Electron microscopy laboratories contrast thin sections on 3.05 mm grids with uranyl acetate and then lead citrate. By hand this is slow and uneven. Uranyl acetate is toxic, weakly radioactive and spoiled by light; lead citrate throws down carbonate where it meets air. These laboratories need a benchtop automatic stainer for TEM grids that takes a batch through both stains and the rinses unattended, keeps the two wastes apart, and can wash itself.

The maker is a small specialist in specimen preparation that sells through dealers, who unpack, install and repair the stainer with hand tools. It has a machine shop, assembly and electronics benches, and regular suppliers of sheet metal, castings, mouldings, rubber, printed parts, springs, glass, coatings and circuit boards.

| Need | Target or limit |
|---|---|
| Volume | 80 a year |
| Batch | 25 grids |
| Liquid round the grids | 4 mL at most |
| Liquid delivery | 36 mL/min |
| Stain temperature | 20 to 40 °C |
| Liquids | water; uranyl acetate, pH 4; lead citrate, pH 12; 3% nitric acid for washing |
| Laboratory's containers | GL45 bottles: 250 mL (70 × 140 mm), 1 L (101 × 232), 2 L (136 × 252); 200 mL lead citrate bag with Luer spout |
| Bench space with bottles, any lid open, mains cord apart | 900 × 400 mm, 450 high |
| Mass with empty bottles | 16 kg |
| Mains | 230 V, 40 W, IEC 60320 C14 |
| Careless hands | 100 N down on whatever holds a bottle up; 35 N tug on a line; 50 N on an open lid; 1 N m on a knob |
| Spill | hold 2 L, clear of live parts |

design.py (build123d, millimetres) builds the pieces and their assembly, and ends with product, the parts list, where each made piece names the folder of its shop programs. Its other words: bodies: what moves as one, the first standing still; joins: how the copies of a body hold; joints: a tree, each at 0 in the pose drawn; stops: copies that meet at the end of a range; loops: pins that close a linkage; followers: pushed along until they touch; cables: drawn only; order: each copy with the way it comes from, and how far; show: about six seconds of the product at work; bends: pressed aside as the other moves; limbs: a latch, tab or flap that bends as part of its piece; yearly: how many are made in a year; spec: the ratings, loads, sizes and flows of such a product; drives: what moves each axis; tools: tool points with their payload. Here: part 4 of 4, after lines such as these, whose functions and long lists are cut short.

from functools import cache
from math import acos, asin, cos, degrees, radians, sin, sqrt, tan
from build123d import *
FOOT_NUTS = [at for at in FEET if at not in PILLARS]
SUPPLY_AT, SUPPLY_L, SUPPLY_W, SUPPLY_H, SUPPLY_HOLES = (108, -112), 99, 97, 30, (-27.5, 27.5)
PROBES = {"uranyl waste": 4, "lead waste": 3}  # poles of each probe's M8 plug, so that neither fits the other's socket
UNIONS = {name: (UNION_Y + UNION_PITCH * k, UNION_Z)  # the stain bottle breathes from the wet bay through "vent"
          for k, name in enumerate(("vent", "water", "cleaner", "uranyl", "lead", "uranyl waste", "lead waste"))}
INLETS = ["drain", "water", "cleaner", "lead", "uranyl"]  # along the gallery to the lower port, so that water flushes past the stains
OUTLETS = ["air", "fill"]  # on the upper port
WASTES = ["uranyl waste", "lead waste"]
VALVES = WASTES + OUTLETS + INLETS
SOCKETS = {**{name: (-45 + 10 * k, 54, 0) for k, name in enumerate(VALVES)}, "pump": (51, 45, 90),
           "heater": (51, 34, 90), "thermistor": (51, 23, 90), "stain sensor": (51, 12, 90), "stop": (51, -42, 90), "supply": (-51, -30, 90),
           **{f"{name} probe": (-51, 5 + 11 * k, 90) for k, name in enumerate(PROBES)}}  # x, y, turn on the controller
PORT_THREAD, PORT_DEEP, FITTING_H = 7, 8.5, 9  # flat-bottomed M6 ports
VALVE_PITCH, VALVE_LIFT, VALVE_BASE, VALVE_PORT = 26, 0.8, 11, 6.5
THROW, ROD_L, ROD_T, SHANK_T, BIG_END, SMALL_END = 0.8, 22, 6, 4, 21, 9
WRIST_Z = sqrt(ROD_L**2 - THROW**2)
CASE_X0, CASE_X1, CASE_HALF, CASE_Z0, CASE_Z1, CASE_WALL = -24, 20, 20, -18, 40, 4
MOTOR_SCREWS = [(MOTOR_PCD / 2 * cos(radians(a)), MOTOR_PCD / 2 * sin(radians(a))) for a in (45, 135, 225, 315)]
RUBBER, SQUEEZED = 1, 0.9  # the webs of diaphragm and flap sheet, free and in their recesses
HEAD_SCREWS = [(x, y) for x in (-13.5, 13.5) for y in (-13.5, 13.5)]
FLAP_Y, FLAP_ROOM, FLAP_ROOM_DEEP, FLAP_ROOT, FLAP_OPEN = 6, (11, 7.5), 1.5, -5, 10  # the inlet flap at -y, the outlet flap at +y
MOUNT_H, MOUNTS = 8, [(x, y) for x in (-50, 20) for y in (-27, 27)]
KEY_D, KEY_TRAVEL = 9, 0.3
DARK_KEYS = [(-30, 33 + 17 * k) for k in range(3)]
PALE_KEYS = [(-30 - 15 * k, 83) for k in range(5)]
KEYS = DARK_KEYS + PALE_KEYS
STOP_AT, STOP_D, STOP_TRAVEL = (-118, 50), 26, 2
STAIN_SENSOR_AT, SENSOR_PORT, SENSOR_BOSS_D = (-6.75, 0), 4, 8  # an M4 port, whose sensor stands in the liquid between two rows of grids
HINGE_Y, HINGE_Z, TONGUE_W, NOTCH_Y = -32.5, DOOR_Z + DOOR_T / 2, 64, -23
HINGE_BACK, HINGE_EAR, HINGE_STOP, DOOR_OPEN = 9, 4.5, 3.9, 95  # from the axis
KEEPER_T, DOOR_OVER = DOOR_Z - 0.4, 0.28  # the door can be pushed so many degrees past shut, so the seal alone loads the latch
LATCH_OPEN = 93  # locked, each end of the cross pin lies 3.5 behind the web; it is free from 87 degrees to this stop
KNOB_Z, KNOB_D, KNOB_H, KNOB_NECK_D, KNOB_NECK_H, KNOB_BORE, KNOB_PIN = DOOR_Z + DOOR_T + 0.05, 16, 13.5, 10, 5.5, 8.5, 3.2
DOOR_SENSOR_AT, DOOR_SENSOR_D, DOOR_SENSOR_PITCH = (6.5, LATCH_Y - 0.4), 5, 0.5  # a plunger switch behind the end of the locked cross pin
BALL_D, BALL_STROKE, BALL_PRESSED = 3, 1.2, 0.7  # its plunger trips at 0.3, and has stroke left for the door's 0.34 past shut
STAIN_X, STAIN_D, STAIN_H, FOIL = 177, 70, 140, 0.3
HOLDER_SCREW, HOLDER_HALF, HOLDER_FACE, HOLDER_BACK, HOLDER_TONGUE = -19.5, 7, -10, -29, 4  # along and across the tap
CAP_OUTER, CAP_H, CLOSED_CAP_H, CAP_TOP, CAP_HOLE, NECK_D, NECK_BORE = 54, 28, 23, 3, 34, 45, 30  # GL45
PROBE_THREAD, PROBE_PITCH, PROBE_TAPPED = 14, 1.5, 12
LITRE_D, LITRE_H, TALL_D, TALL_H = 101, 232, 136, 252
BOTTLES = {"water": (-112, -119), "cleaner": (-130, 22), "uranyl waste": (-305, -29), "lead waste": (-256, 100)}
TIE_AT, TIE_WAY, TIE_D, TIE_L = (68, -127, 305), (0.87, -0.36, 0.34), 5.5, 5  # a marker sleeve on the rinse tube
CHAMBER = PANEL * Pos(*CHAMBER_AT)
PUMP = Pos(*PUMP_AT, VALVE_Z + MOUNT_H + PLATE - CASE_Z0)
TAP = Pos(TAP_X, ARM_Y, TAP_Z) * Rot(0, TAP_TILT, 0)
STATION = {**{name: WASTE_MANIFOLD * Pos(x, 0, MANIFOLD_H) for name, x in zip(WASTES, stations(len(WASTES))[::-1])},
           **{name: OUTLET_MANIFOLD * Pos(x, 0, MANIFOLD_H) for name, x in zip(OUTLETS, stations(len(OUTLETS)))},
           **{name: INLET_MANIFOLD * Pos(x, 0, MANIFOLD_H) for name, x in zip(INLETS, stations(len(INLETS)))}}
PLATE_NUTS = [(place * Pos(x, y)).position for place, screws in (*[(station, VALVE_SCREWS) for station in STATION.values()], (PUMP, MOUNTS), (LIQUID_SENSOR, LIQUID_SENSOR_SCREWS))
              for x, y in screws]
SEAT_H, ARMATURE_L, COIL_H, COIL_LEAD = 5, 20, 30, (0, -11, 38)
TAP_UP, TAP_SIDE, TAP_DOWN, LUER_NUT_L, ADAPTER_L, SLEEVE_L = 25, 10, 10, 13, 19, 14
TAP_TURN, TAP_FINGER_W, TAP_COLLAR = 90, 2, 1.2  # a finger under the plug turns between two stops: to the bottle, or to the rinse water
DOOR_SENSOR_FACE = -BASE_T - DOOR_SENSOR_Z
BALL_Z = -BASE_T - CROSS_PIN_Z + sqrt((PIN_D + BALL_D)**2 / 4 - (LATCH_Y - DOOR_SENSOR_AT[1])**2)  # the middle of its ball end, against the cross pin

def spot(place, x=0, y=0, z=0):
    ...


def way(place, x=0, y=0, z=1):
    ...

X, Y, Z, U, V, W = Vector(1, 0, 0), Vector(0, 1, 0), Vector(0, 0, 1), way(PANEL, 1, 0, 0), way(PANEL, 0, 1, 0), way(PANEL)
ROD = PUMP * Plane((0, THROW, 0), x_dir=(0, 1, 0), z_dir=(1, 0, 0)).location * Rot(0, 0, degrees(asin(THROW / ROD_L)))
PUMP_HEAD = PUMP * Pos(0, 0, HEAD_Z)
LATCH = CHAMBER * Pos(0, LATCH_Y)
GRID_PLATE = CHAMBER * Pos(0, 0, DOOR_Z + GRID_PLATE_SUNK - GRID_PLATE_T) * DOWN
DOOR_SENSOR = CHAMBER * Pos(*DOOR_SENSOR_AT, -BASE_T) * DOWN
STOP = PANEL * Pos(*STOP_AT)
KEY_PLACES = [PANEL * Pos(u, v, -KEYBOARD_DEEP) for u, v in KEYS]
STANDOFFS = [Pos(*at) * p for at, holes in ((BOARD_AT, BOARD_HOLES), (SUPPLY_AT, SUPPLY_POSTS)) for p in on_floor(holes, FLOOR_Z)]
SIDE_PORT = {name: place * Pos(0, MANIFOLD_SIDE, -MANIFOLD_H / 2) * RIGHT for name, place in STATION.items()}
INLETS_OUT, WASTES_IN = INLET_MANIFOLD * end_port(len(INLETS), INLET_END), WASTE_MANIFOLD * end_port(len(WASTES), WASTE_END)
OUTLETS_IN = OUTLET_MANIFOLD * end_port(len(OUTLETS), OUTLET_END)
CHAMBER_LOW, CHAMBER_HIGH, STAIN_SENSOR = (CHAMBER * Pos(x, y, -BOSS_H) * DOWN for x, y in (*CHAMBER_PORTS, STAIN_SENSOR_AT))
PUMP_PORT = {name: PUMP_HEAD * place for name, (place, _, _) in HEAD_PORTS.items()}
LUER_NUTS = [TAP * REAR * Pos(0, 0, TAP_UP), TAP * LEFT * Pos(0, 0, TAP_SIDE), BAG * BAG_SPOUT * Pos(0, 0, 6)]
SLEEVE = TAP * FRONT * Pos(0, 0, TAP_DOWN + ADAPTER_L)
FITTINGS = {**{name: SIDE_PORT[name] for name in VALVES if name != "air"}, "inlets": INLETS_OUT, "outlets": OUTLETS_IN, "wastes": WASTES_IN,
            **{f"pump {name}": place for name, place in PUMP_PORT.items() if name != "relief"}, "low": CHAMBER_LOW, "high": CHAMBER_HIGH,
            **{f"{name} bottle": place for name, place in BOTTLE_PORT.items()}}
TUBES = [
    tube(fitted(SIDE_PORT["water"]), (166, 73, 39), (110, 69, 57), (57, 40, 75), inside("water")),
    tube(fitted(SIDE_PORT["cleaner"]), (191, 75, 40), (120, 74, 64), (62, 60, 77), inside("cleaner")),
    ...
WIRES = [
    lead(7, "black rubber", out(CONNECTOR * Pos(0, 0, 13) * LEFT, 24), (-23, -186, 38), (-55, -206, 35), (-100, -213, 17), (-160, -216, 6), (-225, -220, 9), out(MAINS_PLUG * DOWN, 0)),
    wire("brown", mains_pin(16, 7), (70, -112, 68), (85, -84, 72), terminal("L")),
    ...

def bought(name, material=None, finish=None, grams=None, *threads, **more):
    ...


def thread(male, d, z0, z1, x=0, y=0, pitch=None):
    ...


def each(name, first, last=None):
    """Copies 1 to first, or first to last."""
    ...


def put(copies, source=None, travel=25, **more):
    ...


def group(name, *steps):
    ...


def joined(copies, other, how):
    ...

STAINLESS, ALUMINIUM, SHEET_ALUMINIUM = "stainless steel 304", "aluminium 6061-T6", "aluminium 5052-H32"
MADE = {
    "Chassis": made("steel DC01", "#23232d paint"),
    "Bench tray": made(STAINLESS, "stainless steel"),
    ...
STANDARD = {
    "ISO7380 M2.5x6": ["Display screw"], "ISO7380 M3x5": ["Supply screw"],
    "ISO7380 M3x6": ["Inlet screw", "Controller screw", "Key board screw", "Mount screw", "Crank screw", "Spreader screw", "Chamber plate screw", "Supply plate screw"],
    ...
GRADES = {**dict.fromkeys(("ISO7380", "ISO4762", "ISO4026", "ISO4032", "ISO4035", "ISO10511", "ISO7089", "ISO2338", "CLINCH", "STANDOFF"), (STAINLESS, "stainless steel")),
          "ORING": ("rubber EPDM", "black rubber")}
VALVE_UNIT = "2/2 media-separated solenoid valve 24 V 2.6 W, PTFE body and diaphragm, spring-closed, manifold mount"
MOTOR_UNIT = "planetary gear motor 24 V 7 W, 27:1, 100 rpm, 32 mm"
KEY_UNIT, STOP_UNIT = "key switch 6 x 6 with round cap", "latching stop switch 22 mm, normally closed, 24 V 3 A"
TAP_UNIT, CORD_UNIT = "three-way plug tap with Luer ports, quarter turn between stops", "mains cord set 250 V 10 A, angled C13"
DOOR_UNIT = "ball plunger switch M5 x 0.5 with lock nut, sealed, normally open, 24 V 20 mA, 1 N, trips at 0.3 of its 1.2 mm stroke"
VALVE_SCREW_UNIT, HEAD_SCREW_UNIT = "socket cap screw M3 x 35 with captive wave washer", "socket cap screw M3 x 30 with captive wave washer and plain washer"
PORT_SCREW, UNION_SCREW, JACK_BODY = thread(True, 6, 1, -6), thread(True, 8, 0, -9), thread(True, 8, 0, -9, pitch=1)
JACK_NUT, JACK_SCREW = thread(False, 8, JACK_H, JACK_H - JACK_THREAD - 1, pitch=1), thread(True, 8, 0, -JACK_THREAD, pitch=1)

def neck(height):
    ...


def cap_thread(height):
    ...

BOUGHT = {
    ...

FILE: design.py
    "Mains inlet": bought("IEC C14 inlet 250 V 2 A with two-pole switch, 5 x 20 fuses and filter", "PA6-GF30 V0", "black plastic", 65),
    "Cord connector": bought(CORD_UNIT, "PVC", "black plastic", 30),
    "Mains plug": bought("earthed mains plug CEE 7/7, moulded on its cord", "PVC", "black plastic", 45),
    "Power supply": bought("enclosed power supply 230 V to 24 V 3.2 A 75 W, 99 x 97 x 30", "aluminium 5052-H32", "aluminium", 300, *[thread(False, 3, 0, 4, x) for x in SUPPLY_HOLES]),
    "Earth lug": bought("ring terminal M4", "copper", "tin", 0.7),
    "Toothed washer": bought("DIN 6798 toothed lock washer M4", "spring steel", "zinc steel", 0.15),
    "Probe socket": bought("panel socket M8 x 1, 3 poles", "brass C360", "nickel", 5, JACK_BODY, JACK_NUT),
    "Probe plug": bought("screw-locking cable plug M8 x 1, 3 poles", "PA6", "black plastic", 5, JACK_SCREW),
    "Uranyl probe socket": bought("panel socket M8 x 1, 4 poles", "brass C360", "nickel", 5, JACK_BODY, JACK_NUT),
    "Uranyl probe plug": bought("screw-locking cable plug M8 x 1, 4 poles", "PA6", "black plastic", 5, JACK_SCREW),
    "Tee union": bought("bulkhead tee M8 for 3.2 tube", "PP", "white plastic", 3, UNION_SCREW),
    "Check valve": bought("check valve for 3.2 tube, with a plug-in stem and an EPDM flap", "PP", "white plastic", 1),
    "Tube marker": bought("marker sleeve for 3.2 tube", "PVC", "#cfcbd0 plastic", 0.1),
    "Union": bought("bulkhead union M8 for 3.2 tube", "PP", "white plastic", 2.5, UNION_SCREW),
    "Lead socket": bought("JST XH header, 2 pins, 3 A", "PA6", "white plastic", 0.3),
    "Lead plug": bought("JST XH plug, 2 pins, 3 A", "PA6", "white plastic", 0.3),
    "Door socket": bought("JST XH header, 3 pins", "PA6", "white plastic", 0.4),
    "Door plug": bought("JST XH plug, 3 pins", "PA6", "white plastic", 0.4),
    "Flow socket": bought("JST XH header, 4 pins", "PA6", "white plastic", 0.5),
    "Flow plug": bought("JST XH plug, 4 pins", "PA6", "white plastic", 0.5),
    "Display socket": bought("JST XH header, 4 pins", "PA6", "white plastic", 0.5),
    "Display plug": bought("JST XH plug, 4 pins", "PA6", "white plastic", 0.5),
    "Ribbon header": bought("box header 2 x 5, 2.54", "PBT-GF30", "black plastic", 1.3),
    "Ribbon plug": bought("IDC ribbon plug 2 x 5", "PBT-GF30", "grey plastic", 1.3),
    "Key switch": bought(KEY_UNIT, "PA6", "black plastic", 0.3),
    "Dark key": bought(KEY_UNIT, "ABS", "#30343a plastic", 0.5),
    "Pale key": bought(KEY_UNIT, "ABS", "#dcdde0 plastic", 0.5),
    "Power lamp": bought("green LED 3 mm, 2 V 10 mA, on a spacer", "PC", "#4f9a5a plastic", 0.2),
    "Display": bought("LCD module 16 x 2 with I2C adapter, 5 V 0.15 W", "FR4", "#28302c plastic", 35),
    "Stop switch": bought(STOP_UNIT, "PA6", "#c4202e plastic", 14, thread(True, 22, 0, -14, pitch=1)),
    "Stop button": bought(STOP_UNIT, "PA6", "#c4202e plastic", 3),
    "Stop nut": bought("panel nut M22 x 1", "PA6", "black plastic", 1, thread(False, 22, 0, 3, pitch=1)),
    "Valve body": bought(VALVE_UNIT, "PTFE", "white plastic", 15),
    "Valve coil": bought(VALVE_UNIT, "PA6-GF30", "black plastic", 55),
    "Valve armature": bought(VALVE_UNIT, "stainless steel 430", "stainless steel", 6),
    "Valve screw": bought(VALVE_SCREW_UNIT, STAINLESS, "stainless steel", 2.3, thread(True, 3, -17, -35)),
    "Valve wave washer": bought(VALVE_SCREW_UNIT, "stainless spring steel 301", "stainless steel", 0.1),
    "Head screw": bought(HEAD_SCREW_UNIT, STAINLESS, "stainless steel", 2, thread(True, 3, -12, -30)),
    "Head wave washer": bought(HEAD_SCREW_UNIT, "stainless spring steel 301", "stainless steel", 0.1),
    "Head washer": bought(HEAD_SCREW_UNIT, STAINLESS, "stainless steel", 0.1),
    "Tube fitting": bought("flangeless nut M6 with ferrule for 3.2 tube", "PP", "#8d9094 plastic", 0.6, PORT_SCREW),
    "Air filter": bought("PTFE vent filter 15 mm, M6", "PP", "white plastic", 1.2, PORT_SCREW),
    "Relief valve": bought("relief valve M6, opens at 1.5 bar, EPDM poppet, outlet for 3.2 tube", "PP", "white plastic", 4, PORT_SCREW),
    "Liquid sensor": bought("optical liquid sensor for 3.2 tube, 24 V 15 mA, NPN outputs for liquid and for air", "PBT-GF30", "black plastic", 5),
    "Rubber mount": bought("rubber mount 10 x 8, M3 stud and nut", "rubber NR", "black rubber", 2, thread(True, 3, 0, -5), thread(False, 3, MOUNT_H, MOUNT_H - 5)),
    "Gear motor": bought(MOTOR_UNIT, "mild steel S235", "zinc steel", 250, *[thread(False, 3, 0, -6, x, y) for x, y in MOTOR_SCREWS]),
    "Motor shaft": bought(MOTOR_UNIT, "steel C45", "steel", 6),
    "Crank washer": bought("DIN 9021 washer M3", STAINLESS, "stainless steel", 0.35),
    "Plunger bush": bought("flanged polymer bush 12 x 14 x 10", "acetal (POM)", "#d9cf9a plastic", 0.8),
    "Heater": bought("self-adhesive foil heater 24 V 6 W", "PET", "#b86a1c plastic", 0.5),
    "Thermal cut-out": bought("bimetal thermostat cut-out 70 C, 2 A", "PBT-GF30", "white plastic", 1.5),
    "Thermistor": bought("NTC 10k sensor in a ring lug", "copper", "tin", 0.6),
    "Door sensor": bought(DOOR_UNIT, "stainless steel 303", "stainless steel", 3.5, thread(True, DOOR_SENSOR_D, 0, DOOR_SENSOR_FACE, pitch=DOOR_SENSOR_PITCH)),
    "Door sensor plunger": bought(DOOR_UNIT, "stainless steel 420", "stainless steel", 0.3),
    "Stain sensor": bought("immersion NTC 10k sensor with a PTFE-sheathed tip, in an M4 fitting", "PTFE", "#8d9094 plastic", 0.6, thread(True, SENSOR_PORT, 1, -6)),
    "Thumb screw": bought("knurled thumb screw M3 x 25", STAINLESS, "stainless steel", 7, thread(True, 3, 0, -25)),
    "Tap body": bought(TAP_UNIT, "PP", "white plastic", 4, thread(False, 3, HOLDER_FACE, HOLDER_FACE + 7, HOLDER_SCREW)),
    "Tap plug": bought(TAP_UNIT, "HDPE", "#2436a4 plastic", 2),
    "Luer nut": bought("Luer connector for 3.2 tube", "PP", "white plastic", 1),
    "Luer adapter": bought("Luer adapter", "PP", "#5fc9ae plastic", 1),
    "Tube sleeve": bought("Luer sleeve for 3.2 tube", "PP", "#c8702a plastic", 0.5),
    "Stain bottle": bought("amber laboratory bottle 250 mL, GL45", "glass", "#3d1710 plastic", 230, neck(STAIN_H)),
    "Light foil": bought("aluminium foil wrap", "aluminium 1050-H14", "aluminium", 2, flexible=True),
    "Stain bag": bought("lead citrate stain bag 200 mL, aluminium laminate", "PET", "#cfd0d2 plastic", 215),
    "Litre bottle": bought("laboratory bottle 1 L, GL45", "glass", "clear", 560, neck(LITRE_H)),
    "Two-litre bottle": bought("laboratory bottle 2 L, GL45", "glass", "clear", 920, neck(TALL_H)),
    "Open cap": bought("GL45 screw cap with a 34 mm opening", "PBT-GF30", "#b81f33 plastic", 24, cap_thread(CAP_H)),
    "Closed cap": bought("GL45 screw cap", "PP", "#2d2fa8 plastic", 17, cap_thread(CLOSED_CAP_H)),
    "Waste probe": bought("level probe M14 x 1.5, 100 long, two electrodes in a PP stem, with a 470k end-of-line resistor across them", "PP", "#3c4044 plastic", 22,
                          thread(True, PROBE_THREAD, 0, 2.5 - PROBE_TAPPED, pitch=PROBE_PITCH)),
}

KEY_CAPS = each("Dark key", len(DARK_KEYS)) + each("Pale key", len(PALE_KEYS))
LEADS = len(SOCKETS)
ALONG_TAP, ACROSS_TAP = way(TAP, 1, 0, 0), way(TAP)


def hinge(name, on, moves, at, axis, **more):
    return {"name": name, "type": "hinge", "on": on, "moves": moves, "at": list(at), "axis": list(axis), **more}


def slide(name, moves, at, axis, travel, **more):
    return {"name": name, "type": "slide", "on": "frame", "moves": moves, "at": list(at), "axis": list(axis), "range": travel, **more}


def fittings(*names):
    return [f"Tube fitting-{list(FITTINGS).index(name) + 1}" for name in names]


def manifold_group(name, valves, end, side, pins, *extras):
    first = 2 * VALVES.index(valves[0])
    return group(name, put(f"{name[:-1].capitalize()} manifold-1"), put(each("Manifold pin", *pins), -Z), put(fittings(*[v for v in valves if v in FITTINGS]) + list(extras), side),
                 put(fittings(name), end), put(each("Valve O-ring", first + 1, first + 2 * len(valves)), Z))


def bottle_steps(name, bottle, stopper, *more):
    return group(f"{name} bottle", put(bottle), put(stopper, Z), put(f"Open cap-{list(BOTTLES).index(name) + 1}", Z, 60), put(fittings(f"{name} bottle"), Z), *more)


ORDER = [
    group("rod", put("Connecting rod-1"), put(["Bearing inner ring-1", "Bearing outer ring-1"], X)),
    group("crank", put("Eccentric-1"), put("@rod", X), put("Crank washer-1", X), put("Crank screw-1", X)),
    group("pump", put("Crankcase-1"), put(["Plunger bush-1", *each("Head pin", 2)], Z), put(["Gear motor-1", "Motor shaft-1"], -X), put(each("Motor screw", 4), X, 55), put("@crank", X, 45),
          put("Set screw-1", -Y), put("Plunger-1", Z, 30), put("Wrist pin-1", X, 30),
          put("Diaphragm-1", Z), put("Diaphragm cap-1", Z), put("Seat plate-1", Z), put("Flap sheet-1", Z), put("Pump head-1", Z),
          *[put([f"Head {part}-{k + 1}" for part in ("screw", "wave washer", "washer")], Z, 40) for k in range(len(HEAD_SCREWS))],
          put(fittings("pump fill", "pump out"), -X), put(fittings("pump drain", "pump return"), -Y),
          put("Relief valve-1", X), put("Pump bracket-1", -Z), put(each("Case screw", 4), -Z)),
    manifold_group("wastes", WASTES, X, -Y, (1, 2)),
    manifold_group("outlets", OUTLETS, X, Y, (3, 4), "Air filter-1"),
    manifold_group("inlets", INLETS, X, Y, (5, 6)),
    group("wet bay", put("Valve plate-1"), put(each("Plate nut", len(PLATE_NUTS)), -Z), put("@inlets", Z), put("@outlets", Z), put("@wastes", Z),
          *[put([f"Valve {part}-{k + 1}" for part in ("body", "coil", "armature")], Z, 60) for k in range(len(VALVES))],
          *[put([f"Valve {part}-{k + 1}" for part in ("screw", "wave washer")], Z, 80) for k in range(2 * len(VALVES))],
          put("Liquid sensor-1", Z), put(each("Liquid sensor screw", 2), Z), put(each("Rubber mount", 4), Z), put("@pump", Z, 70), put(each("Mount screw", 4), Z, 95)),
    group("heated chamber", put("Chamber-1"), put(each("Chamber insert", 2), -W), put("Heat spreader-1", -W), put(["Thermistor-1", "Spreader washer-1"], -W),
          put(each("Spreader screw", 2), -W), put("Heater-1", -W), put("Thermal cut-out-1", -W), put(fittings("low", "high") + ["Stain sensor-1"], -W)),
    group("stem", put("Latch stem-1"), put("Cross pin-1", U)),
    group("lock", put("Keeper-1"), put("@stem", -W, 30)),
    group("grid plate", put("Grid backing-1"), put("Grid plate-1", -W)),
    group("door", put("Door-1"), put("@grid plate", -W)),
    group("chamber", put("Chamber plate-1"), put("@heated chamber", W, 30), put(each("Chamber screw", 4), W), put("Hinge bracket-1", W), put("@lock", W),
          put(each("Door frame screw", 4), -W), put(["Door sensor-1", "Door sensor plunger-1"], -W, 30), put("@door", W), put("Hinge pin-1", -U, 35), put("Hinge pin-2", U, 35),
          put("Friction ring-1", W), put("Latch knob-1", W), put("Knob pin-1", U, 65)),
    group("keys", put("Key board-1"), put(["Ribbon header-2", "Display socket-1"], -W), put("Power lamp-1", W), *[put([f"Key switch-{k + 1}", cap], W) for k, cap in enumerate(KEY_CAPS)]),
    group("front", put("Bezel-1"), put(each("Bezel insert", 3), -Z), put("Seam gasket-1", -X), put("Corner gasket-1", Y + Z), put("Corner gasket-2", Z - Y),
          put(each("Display insert", 4) + each("Key board insert", 4), -W), put("Display window-1", W), put("Display-1", -W, 30), put("@keys", -W, 30),
          put(each("Display screw", 4) + each("Key board screw", 4), -W), put(["Ribbon plug-2", "Display plug-1"], -W),
          put(["Stop switch-1", "Stop button-1"], W, 45), put("Stop nut-1", -W, 40), put("@chamber", W, 40), put(each("Chamber plate screw", 4), -W)),
    group("controller", put("Controller board-1"), put(each("Lead socket", LEADS) + ["Door socket-1", "Flow socket-1", "Ribbon header-1"], Z)),
    group("supply", put("Power supply-1"), put("Supply plate-1", -Z), put(each("Supply screw", 2), -Z)),
    group("partition", put("Partition-1"), put("Partition nut-1", X), put(["Partition nut-2", *each("Grommet", 3)], Y)),
    group("tap", put(["Tap body-1", "Tap plug-1"]), put("Luer nut-1", -ALONG_TAP), put("Luer nut-2", -Y), put("Luer adapter-1", ALONG_TAP), put("Tube sleeve-1", ALONG_TAP)),
    group("stain", put("Stain bottle-1"), put("Light foil-1", in_place="wound"), put("Stain stopper-1", Z), put("Open cap-5", Z, 45)),
    group("arm", put("Arm-1"), put("Post-1", X), put(each("Post screw", 2), -X), put("Clamp jaw-1", -Y), put("Clamp jaw-2", Y), put(each("Clamp screw", 2), -Y, 50),
          put(each("Clamp nut", 2), Y, 40), put("Tap holder-1", Y), put(each("Holder screw", 2), Y)),
    group("bag", put("Stain bag-1"), put("Luer nut-3", way(LUER_NUTS[2]))),
    group("cover", put("Cover-1"), put(each("Relief pad", 2), -Z), put("Earth stud-3", -X), put("Earth lug-4", X), put("Toothed washer-3", X), put("Earth nut-3", X),
          put("Dish tape-1", Z), put("Bag dish-1", Z)),
    group("instrument", put("Chassis-1"), put(each("Foot nut", len(FOOT_NUTS)), Z), put(each("Floor nut", 3) + each("Standoff", len(STANDOFFS)) + each("Pillar", 4), -Z), put(each("Earth stud", 2), -X),
          put(each("Rear nut", 6) + each("Inlet nut", 2), X), put(each("Earth lug", 2), X), put("Earth lug-3", X), put(each("Toothed washer", 2), X), put(each("Earth nut", 2), X),
          put("@supply", Z, 135), put(each("Supply plate screw", 4), Z, 135), put("Mains inlet-1", -X, 50), put(each("Inlet screw", 2), -X),
          put("@partition", Z, 135), put(each("Floor screw", 3), Z, 135), put("Partition screw-1", -X), put("Floor dam-1", Z, 135),
          put("@controller", Z, 130), put(each("Controller screw", 4), Z, 130), put("Drip tray-1", path=[[0, 0, 25], [320, 0, 0]]),
          put(["Probe socket-1", "Uranyl probe socket-1", "Tee union-1"] + each("Union", len(UNIONS) - 1), -X, 30), put(each("Socket nut", len(PROBES)) + each("Lock nut", len(UNIONS)), X), put("Check valve-1", -X),
          put("@wet bay", Z, 135), put(each("Pillar screw", 4), Z, 135),
          put("@front", X, 60), put("Lug screw-1", -Y, 150), put(each("Bezel screw", 3), -Z), put(each("Foot", 4), -Z), put("Bench tray-1", -Z), put(each("Foot screw", 4), -Z),
          put(each("Lead plug", LEADS) + ["Flow plug-1"], Z, 130), put(["Door plug-1", "Ribbon plug-1"], path=[[0, 0, 40], [-40, 0, 0], [0, 0, 90]]), put("@cover", path=[[-10, 0, 0], list(V * 80)]), put(each("Cover screw", 2), -X),
          put("@arm", -X, 20), put(each("Arm screw", 4), -X)),
    bottle_steps("water", "Litre bottle-1", "Bottle stopper-1"),
    bottle_steps("cleaner", "Litre bottle-2", "Bottle stopper-2"),
    bottle_steps("uranyl waste", "Litre bottle-3", "Waste stopper-1", put("Waste probe-1", Z, 110)),
    bottle_steps("lead waste", "Two-litre bottle-1", "Waste stopper-2", put("Waste probe-2", Z, 110)),
    put("@instrument"), put("@stain", Z, 220), put("@tap", ACROSS_TAP, 40), put("Thumb screw-1", -ACROSS_TAP, 40), put("@bag", Z, 40),
    put(each("Spanner", 2), Z, 10), put(["Probe plug-1", "Uranyl probe plug-1", "Cord connector-1"], -X, 30), put("Mains plug-1", Z),
    *[put(f"@{name} bottle", Z, 320) for name in BOTTLES], put("Litre bottle-4", Z, 320), put("Closed cap-1", Z, 40), put("Tube marker-1", TIE_WAY, 10),
]


def flow(liquid, start, end, opened=None, shut=None):
    """Between the mouths of two fittings, under the pump's suction."""
    told = {"of": liquid, "bar": 0.5, "in": list(start), "out": list(end), "bore": 1, "open": opened, "shut": shut}
    return {key: value for key, value in told.items() if value is not None}


def mouth(place):
    return spot(place, z=FITTING_H - 2)


def through_valve(name, start, end):
    return flow(LIQUIDS[name], mouth(start), mouth(end), {f"{name} valve": VALVE_LIFT}, {f"{name} valve": 0})

URANYL, LEAD, ACID = "uranyl acetate in water, pH 4", "lead citrate in water, pH 12", "3% nitric acid in water"
EVERY_LIQUID = f"{URANYL}; {LEAD}; {ACID}"  # in turn, from the chamber to the pump
LIQUIDS = {"air": "air", "water": "water", "cleaner": ACID, "uranyl": URANYL, "lead": LEAD, "fill": EVERY_LIQUID, "drain": EVERY_LIQUID,
           "uranyl waste": f"{URANYL}; {ACID}", "lead waste": f"{LEAD}; {ACID}"}
FLOWS = [
    *[through_valve(name, SIDE_PORT[name], end) for names, end in ((INLETS, INLETS_OUT), (OUTLETS, OUTLETS_IN), (WASTES, WASTES_IN)) for name in names],
    flow(EVERY_LIQUID, mouth(CHAMBER_LOW), mouth(CHAMBER_HIGH)),
    *[flow(LIQUIDS[name], mouth(PUMP_PORT[name]), mouth(PUMP_PORT["out"]), {"inlet flap": FLAP_OPEN, "outlet flap": FLAP_OPEN}) for name in ("fill", "drain")],
    flow(URANYL, spot(SLEEVE, z=SLEEVE_L - 2), spot(LUER_NUTS[0], z=LUER_NUT_L - 2), {"tap": 0}, {"tap": TAP_TURN}),
]


def baths(*steps):
    """The valves that stand open in turn: a bath's liquids are drawn up through the chamber, each pushing out the one before, and the last is drained from below."""
    return [opened for *liquids, waste in steps for opened in (*[(liquid, "fill", waste) for liquid in liquids], ("air", "drain", waste))]


def pump_through(program, before=0):
    steps = [{"move": {"key 1": KEY_TRAVEL}, "seconds": 0.1}]
    for k, opened in enumerate(program, before + 1):
        steps += [{"move": {**{f"{name} valve": VALVE_LIFT * (name in opened) for name in VALVES}, "key 1": 0}, "seconds": 0.05},
                  {"move": {"pump": 120 * k}, "seconds": 0.2, "steady": True}]
    return steps + [{"move": {f"{name} valve": 0 for name in VALVES}, "seconds": 0.05}]


# The liquid sensor proves each step: in a fill it must see air and then steady liquid, in a drain liquid and then steady air, each in its time,
# and no air while one liquid pushes out another. Else the run stops with an alarm. The controller asks for the door to be opened only after a
# proven drain; after a stop or a power cut it first fills with water and drains. It starts no step unless the door is locked and both probes read "dry".
# Lead citrate throws down carbonate in air, so it comes and goes between two fills of water.
RUN = baths(("water", "uranyl waste"), ("uranyl", "uranyl waste"), ("water", "uranyl waste"), ("water", "lead", "water", "lead waste"))
# With the grids taken out, the cleaner goes past both stains' seats and through chamber, pump and each waste valve. Water comes last.
WASH = baths(("cleaner", "lead waste"), ("water", "lead waste"), ("cleaner", "uranyl waste"), ("water", "uranyl waste"))
SHOW = [
    *pump_through(RUN),
    {"move": {"latch": LATCH_OPEN}, "seconds": 0.3}, {"move": {"door": DOOR_OPEN, "tap": TAP_TURN}, "seconds": 0.8}, {"move": {"door": 0}, "seconds": 0.8},
    {"move": {"latch": 0, "tap": 0}, "seconds": 0.3},
    *pump_through(WASH, len(RUN)),
]

product = {
    "name": "Automatic TEM grid stainer",
    "yearly": 80,
    "pieces": {**{name: {"folder": name.lower().replace(" ", "_"), **told} for name, told in MADE.items()},
               **{name: bought(size, *GRADES.get(size.split()[0], ())) for size, names in STANDARD.items() for name in names}, **BOUGHT},
    "bodies": {
        "frame": ["Chassis-1"],
        "crank": ["Motor shaft-1", "Eccentric-1", "Set screw-1", "Bearing inner ring-1", "Crank washer-1", "Crank screw-1"],
        "rod": ["Connecting rod-1", "Bearing outer ring-1"],
        "plunger": ["Plunger-1", "Wrist pin-1", "Diaphragm cap-1"],
        **{f"{name} armature": [f"Valve armature-{k + 1}"] for k, name in enumerate(VALVES)},
        "door": ["Door-1", "Grid plate-1", "Grid backing-1", "Friction ring-1"],
        "latch": ["Latch stem-1", "Cross pin-1", "Latch knob-1", "Knob pin-1"],
        "door sensor plunger": ["Door sensor plunger-1"],
        "tap plug": ["Tap plug-1"],
        "stop button": ["Stop button-1"],
        **{f"key cap {k + 1}": [cap] for k, cap in enumerate(KEY_CAPS)},
    },
    "joins": [
        *joined(each("Foot nut", len(FOOT_NUTS)) + each("Floor nut", 3) + each("Rear nut", 6) + each("Inlet nut", 2), "Chassis-1", "press"),
        *joined(each("Standoff", len(STANDOFFS)) + each("Pillar", 4) + each("Earth stud", 2), "Chassis-1", "press"), ["Earth stud-3", "Cover-1", "press"],
        *joined(each("Manifold pin", 6), [f"{name} manifold-1" for name in ("Waste", "Outlet", "Inlet") for _ in range(2)], "press"),
        *joined(each("Plate nut", len(PLATE_NUTS)), "Valve plate-1", "press"), *joined(each("Partition nut", 2), "Partition-1", "press"), *joined(each("Grommet", 3), "Partition-1", "snap"),
        # Knurled inserts, melted in
        *joined(each("Bezel insert", 3) + each("Display insert", 4) + each("Key board insert", 4), "Bezel-1", "press"), *joined(each("Chamber insert", 2), "Chamber-1", "press"),
        *joined(["Display window-1", "Seam gasket-1", *each("Corner gasket", 2)], "Bezel-1", "glue"),
        *joined(each("Relief pad", 2) + ["Dish tape-1"], "Cover-1", "glue"), ["Bag dish-1", "Dish tape-1", "glue"], ["Floor dam-1", "Chassis-1", "glue"],
        *joined(each("Lead socket", LEADS) + ["Door socket-1", "Flow socket-1", "Ribbon header-1"], "Controller board-1", "solder"),
        *joined(each("Key switch", len(KEYS)) + ["Ribbon header-2", "Display socket-1", "Power lamp-1"], "Key board-1", "solder"),
        # Plugs, held by their contacts and catches, and pulled by hand
        *joined(each("Lead plug", LEADS), each("Lead socket", LEADS), "press"), *joined(each("Ribbon plug", 2), each("Ribbon header", 2), "press"),
        ["Display plug-1", "Display socket-1", "press"], ["Door plug-1", "Door socket-1", "press"], ["Cord connector-1", "Mains inlet-1", "press"],
        ["Flow plug-1", "Flow socket-1", "press"], ["Check valve-1", "Tee union-1", "press"],
        # The pump's set, crank, motor, case and mount screws, its wrist pin and its diaphragm cap also get threadlocker
        ["Plunger bush-1", "Crankcase-1", "press"], ["Bearing inner ring-1", "Eccentric-1", "press"],
        ["Bearing outer ring-1", "Connecting rod-1", "press"], *joined(each("Head pin", 2), "Crankcase-1", "press"),
        ["Heater-1", "Heat spreader-1", "glue"], ["Thermal cut-out-1", "Heater-1", "glue"], *joined(each("Hinge pin", 2), "Hinge bracket-1", "press"),
        ["Grid plate-1", "Grid backing-1", "glue"],  # a film of neutral-cure RTV silicone adhesive on the primed steel, cured flat at room temperature
        ["Grid plate-1", "Door-1", "press"],
        ["Cross pin-1", "Latch stem-1", "press"], ["Knob pin-1", "Latch stem-1", "press"], ["Knob pin-1", "Latch knob-1", "press"],
        # Luer cones, pushed home by hand
        *joined(each("Luer nut", 2) + ["Luer adapter-1"], "Tap body-1", "press"), ["Tube sleeve-1", "Luer adapter-1", "press"], ["Luer nut-3", "Stain bag-1", "press"],
        ["Light foil-1", "Stain bottle-1", "crimp"],  # wrapped and crumpled on by hand
        *joined(each("Clamp jaw", 2), "Light foil-1", "clamp"),
        *joined(["Stain bottle-1", *each("Spanner", 2)], "Cover-1", "rests"), ["Stain bag-1", "Bag dish-1", "rests"], ["Drip tray-1", "Chassis-1", "rests"],
        # The feet's screws clamp the bench tray, and get sealant on their threads
        *joined(each("Litre bottle", 4) + ["Two-litre bottle-1"], "Bench tray-1", "rests"),
    ],
    "joints": [
        hinge("pump", "frame", "crank", PUMP.position, X),
        hinge("big end", "crank", "rod", ROD.position, X),
        slide("stroke", "plunger", spot(PUMP, z=CASE_Z1), Z, [-THROW - 0.02, THROW + 0.02]),
        *[slide(f"{name} valve", f"{name} armature", spot(STATION[name], z=SEAT_H), Z, [0, VALVE_LIFT]) for name in VALVES],
        hinge("door", "frame", "door", spot(CHAMBER, 0, HINGE_Y, HINGE_Z), U, range=[-DOOR_OVER, DOOR_OPEN], after={"latch": LATCH_OPEN}, holds_by=["Cross pin-1", "Keeper-1"]),
        hinge("latch", "door", "latch", spot(LATCH, z=KNOB_Z), -W, range=[0, LATCH_OPEN], holds_by=["Friction ring-1", "Latch knob-1"]),
        slide("door sensor", "door sensor plunger", spot(DOOR_SENSOR, z=BALL_Z), -W, [-BALL_PRESSED, BALL_STROKE - BALL_PRESSED]),
        hinge("tap", "frame", "tap plug", TAP.position, ACROSS_TAP, range=[0, TAP_TURN], holds_by=["Tap plug-1", "Tap body-1"]),
        slide("stop", "stop button", STOP.position, -W, [0, STOP_TRAVEL], holds_by=["Stop button-1", "Stop switch-1"]),
        *[slide(f"key {k + 1}", f"key cap {k + 1}", place.position, -W, [0, KEY_TRAVEL], holds_by=[cap, f"Key switch-{k + 1}"]) for k, (place, cap) in enumerate(zip(KEY_PLACES, KEY_CAPS))],
    ],
    "loops": [{"between": ["rod", "plunger"], "at": list(spot(PUMP, z=WRIST_Z)), "axis": [1, 0, 0]}],
    "followers": [{"joint": "door sensor", "between": ["Door sensor plunger-1", "Cross pin-1"], "toward": -1}],
    "stops": [{"joint": "door", "at": -DOOR_OVER, "between": ["Door-1", "Keeper-1"]}, {"joint": "door", "at": DOOR_OPEN, "between": ["Door-1", "Hinge bracket-1"]},
              *[{"joint": "tap", "at": at, "between": ["Tap plug-1", "Tap body-1"]} for at in (0, TAP_TURN)]],
    "limbs": [{"name": name, "of": "Flap sheet-1", "box": [[FLAP_ROOT, y - 3, -0.1], [3, y + 3, RUBBER + 0.1]],
               "at": list(spot(PUMP_HEAD, FLAP_ROOT, y, -SQUEEZED / 2)), "axis": [0, -y / FLAP_Y, 0], "range": [0, FLAP_OPEN]}
              for name, y in (("inlet flap", -FLAP_Y), ("outlet flap", FLAP_Y))],
    "bends": [["Diaphragm-1", "Plunger-1"], ["Diaphragm-1", "Diaphragm cap-1"]],
    "drives": [
        {"joint": "pump", "by": ["Gear motor-1", "Motor shaft-1"], "rated": 0.3, "peak": 0.9, "speed": 600},  # 100 rpm x 0.36 mL a stroke = 36 mL/min
        *[{"joint": f"{name} valve", "by": [f"Valve coil-{k + 1}", f"Valve armature-{k + 1}"], "rated": 6, "peak": 8, "speed": 40} for k, name in enumerate(VALVES)],
    ],
    "tools": [{"on": "Grid plate-1", "at": list(GRID_PLATE.position), "payload_kg": 0.001}],  # 25 grids
    # Rails. 230 V, 0.5 A: cord, inlet (switch, fuses, filter), brown and blue to the supply. Earth: from the inlet alone to the first
    # chassis stud, and from the second to the supply and, by a slack lead, to the cover's stud.
    # 24 V, 3.2 A: supply to the controller's "supply" plug and its 2.5 A fuse. 5 V, 0.5 A: from the controller's converter.
    # 24 V drive rail: from the fuse through the stop switch ("stop" plug), which cuts pump, valves and heater.
    # Pump motor, 0.3 A, 1.2 A stalled: MOSFET with a shunt, "pump" plug; its current shows a stall.
    # Nine valves, 0.11 A each: a MOSFET and a plug each. Heater, 0.25 A, behind its cut-out: MOSFET, "heater" plug.
    # Heater's thermistor and stain sensor: 5 V inputs, a plug each. Door sensor: a contact to ground, 5 mA, "door" plug; open or unplugged is "not locked".
    # Two level probes: 5 V through 470k, a plug each. 2.5 V is "dry", under 1.5 V "full", and over 4 V a pulled plug or broken lead, which stops the pump too.
    # Liquid sensor, 24 V, 15 mA: "flow" plug. One of its two outputs is always low; if neither is, it has failed or is unplugged.
    # Keys, lamp and display: 5 V and I2C by the ribbon to the key board, and from there by a four-core lead.
    "cables": TUBES + WIRES,
    "order": ORDER,
    "show": SHOW,
    "spec": {
        "grams": 14500,
        "volts": 230, "watts": 40, "flows": FLOWS,
        "hot": {"Heater-1": 60},  # the thermistor's limit; the stain sensor holds the stain itself at 20 to 40 C
        "work": [{"drive": "pump", "by": "motor", "out": "stroke", "travel": 2 * THROW, "newtons": 20, "rated": 300}],
        "loads": [
            {"on": "Post-1", "newtons": 100, "way": [0, 0, -1]},  # a hand leans on it
            {"on": "Tap holder-1", "newtons": 35, "way": [0, 1, 0]},  # a tug on the tubes
            {"joint": "door", "newtons": 50},
            {"joint": "latch", "newton_metres": 1},
            {"in": "Pump head-1", "bar": 2.5},  # both waste valves shut: the relief valve opens at 1.5 bar, and passes the peak of a stroke at under 2.5
        ],
    },
}
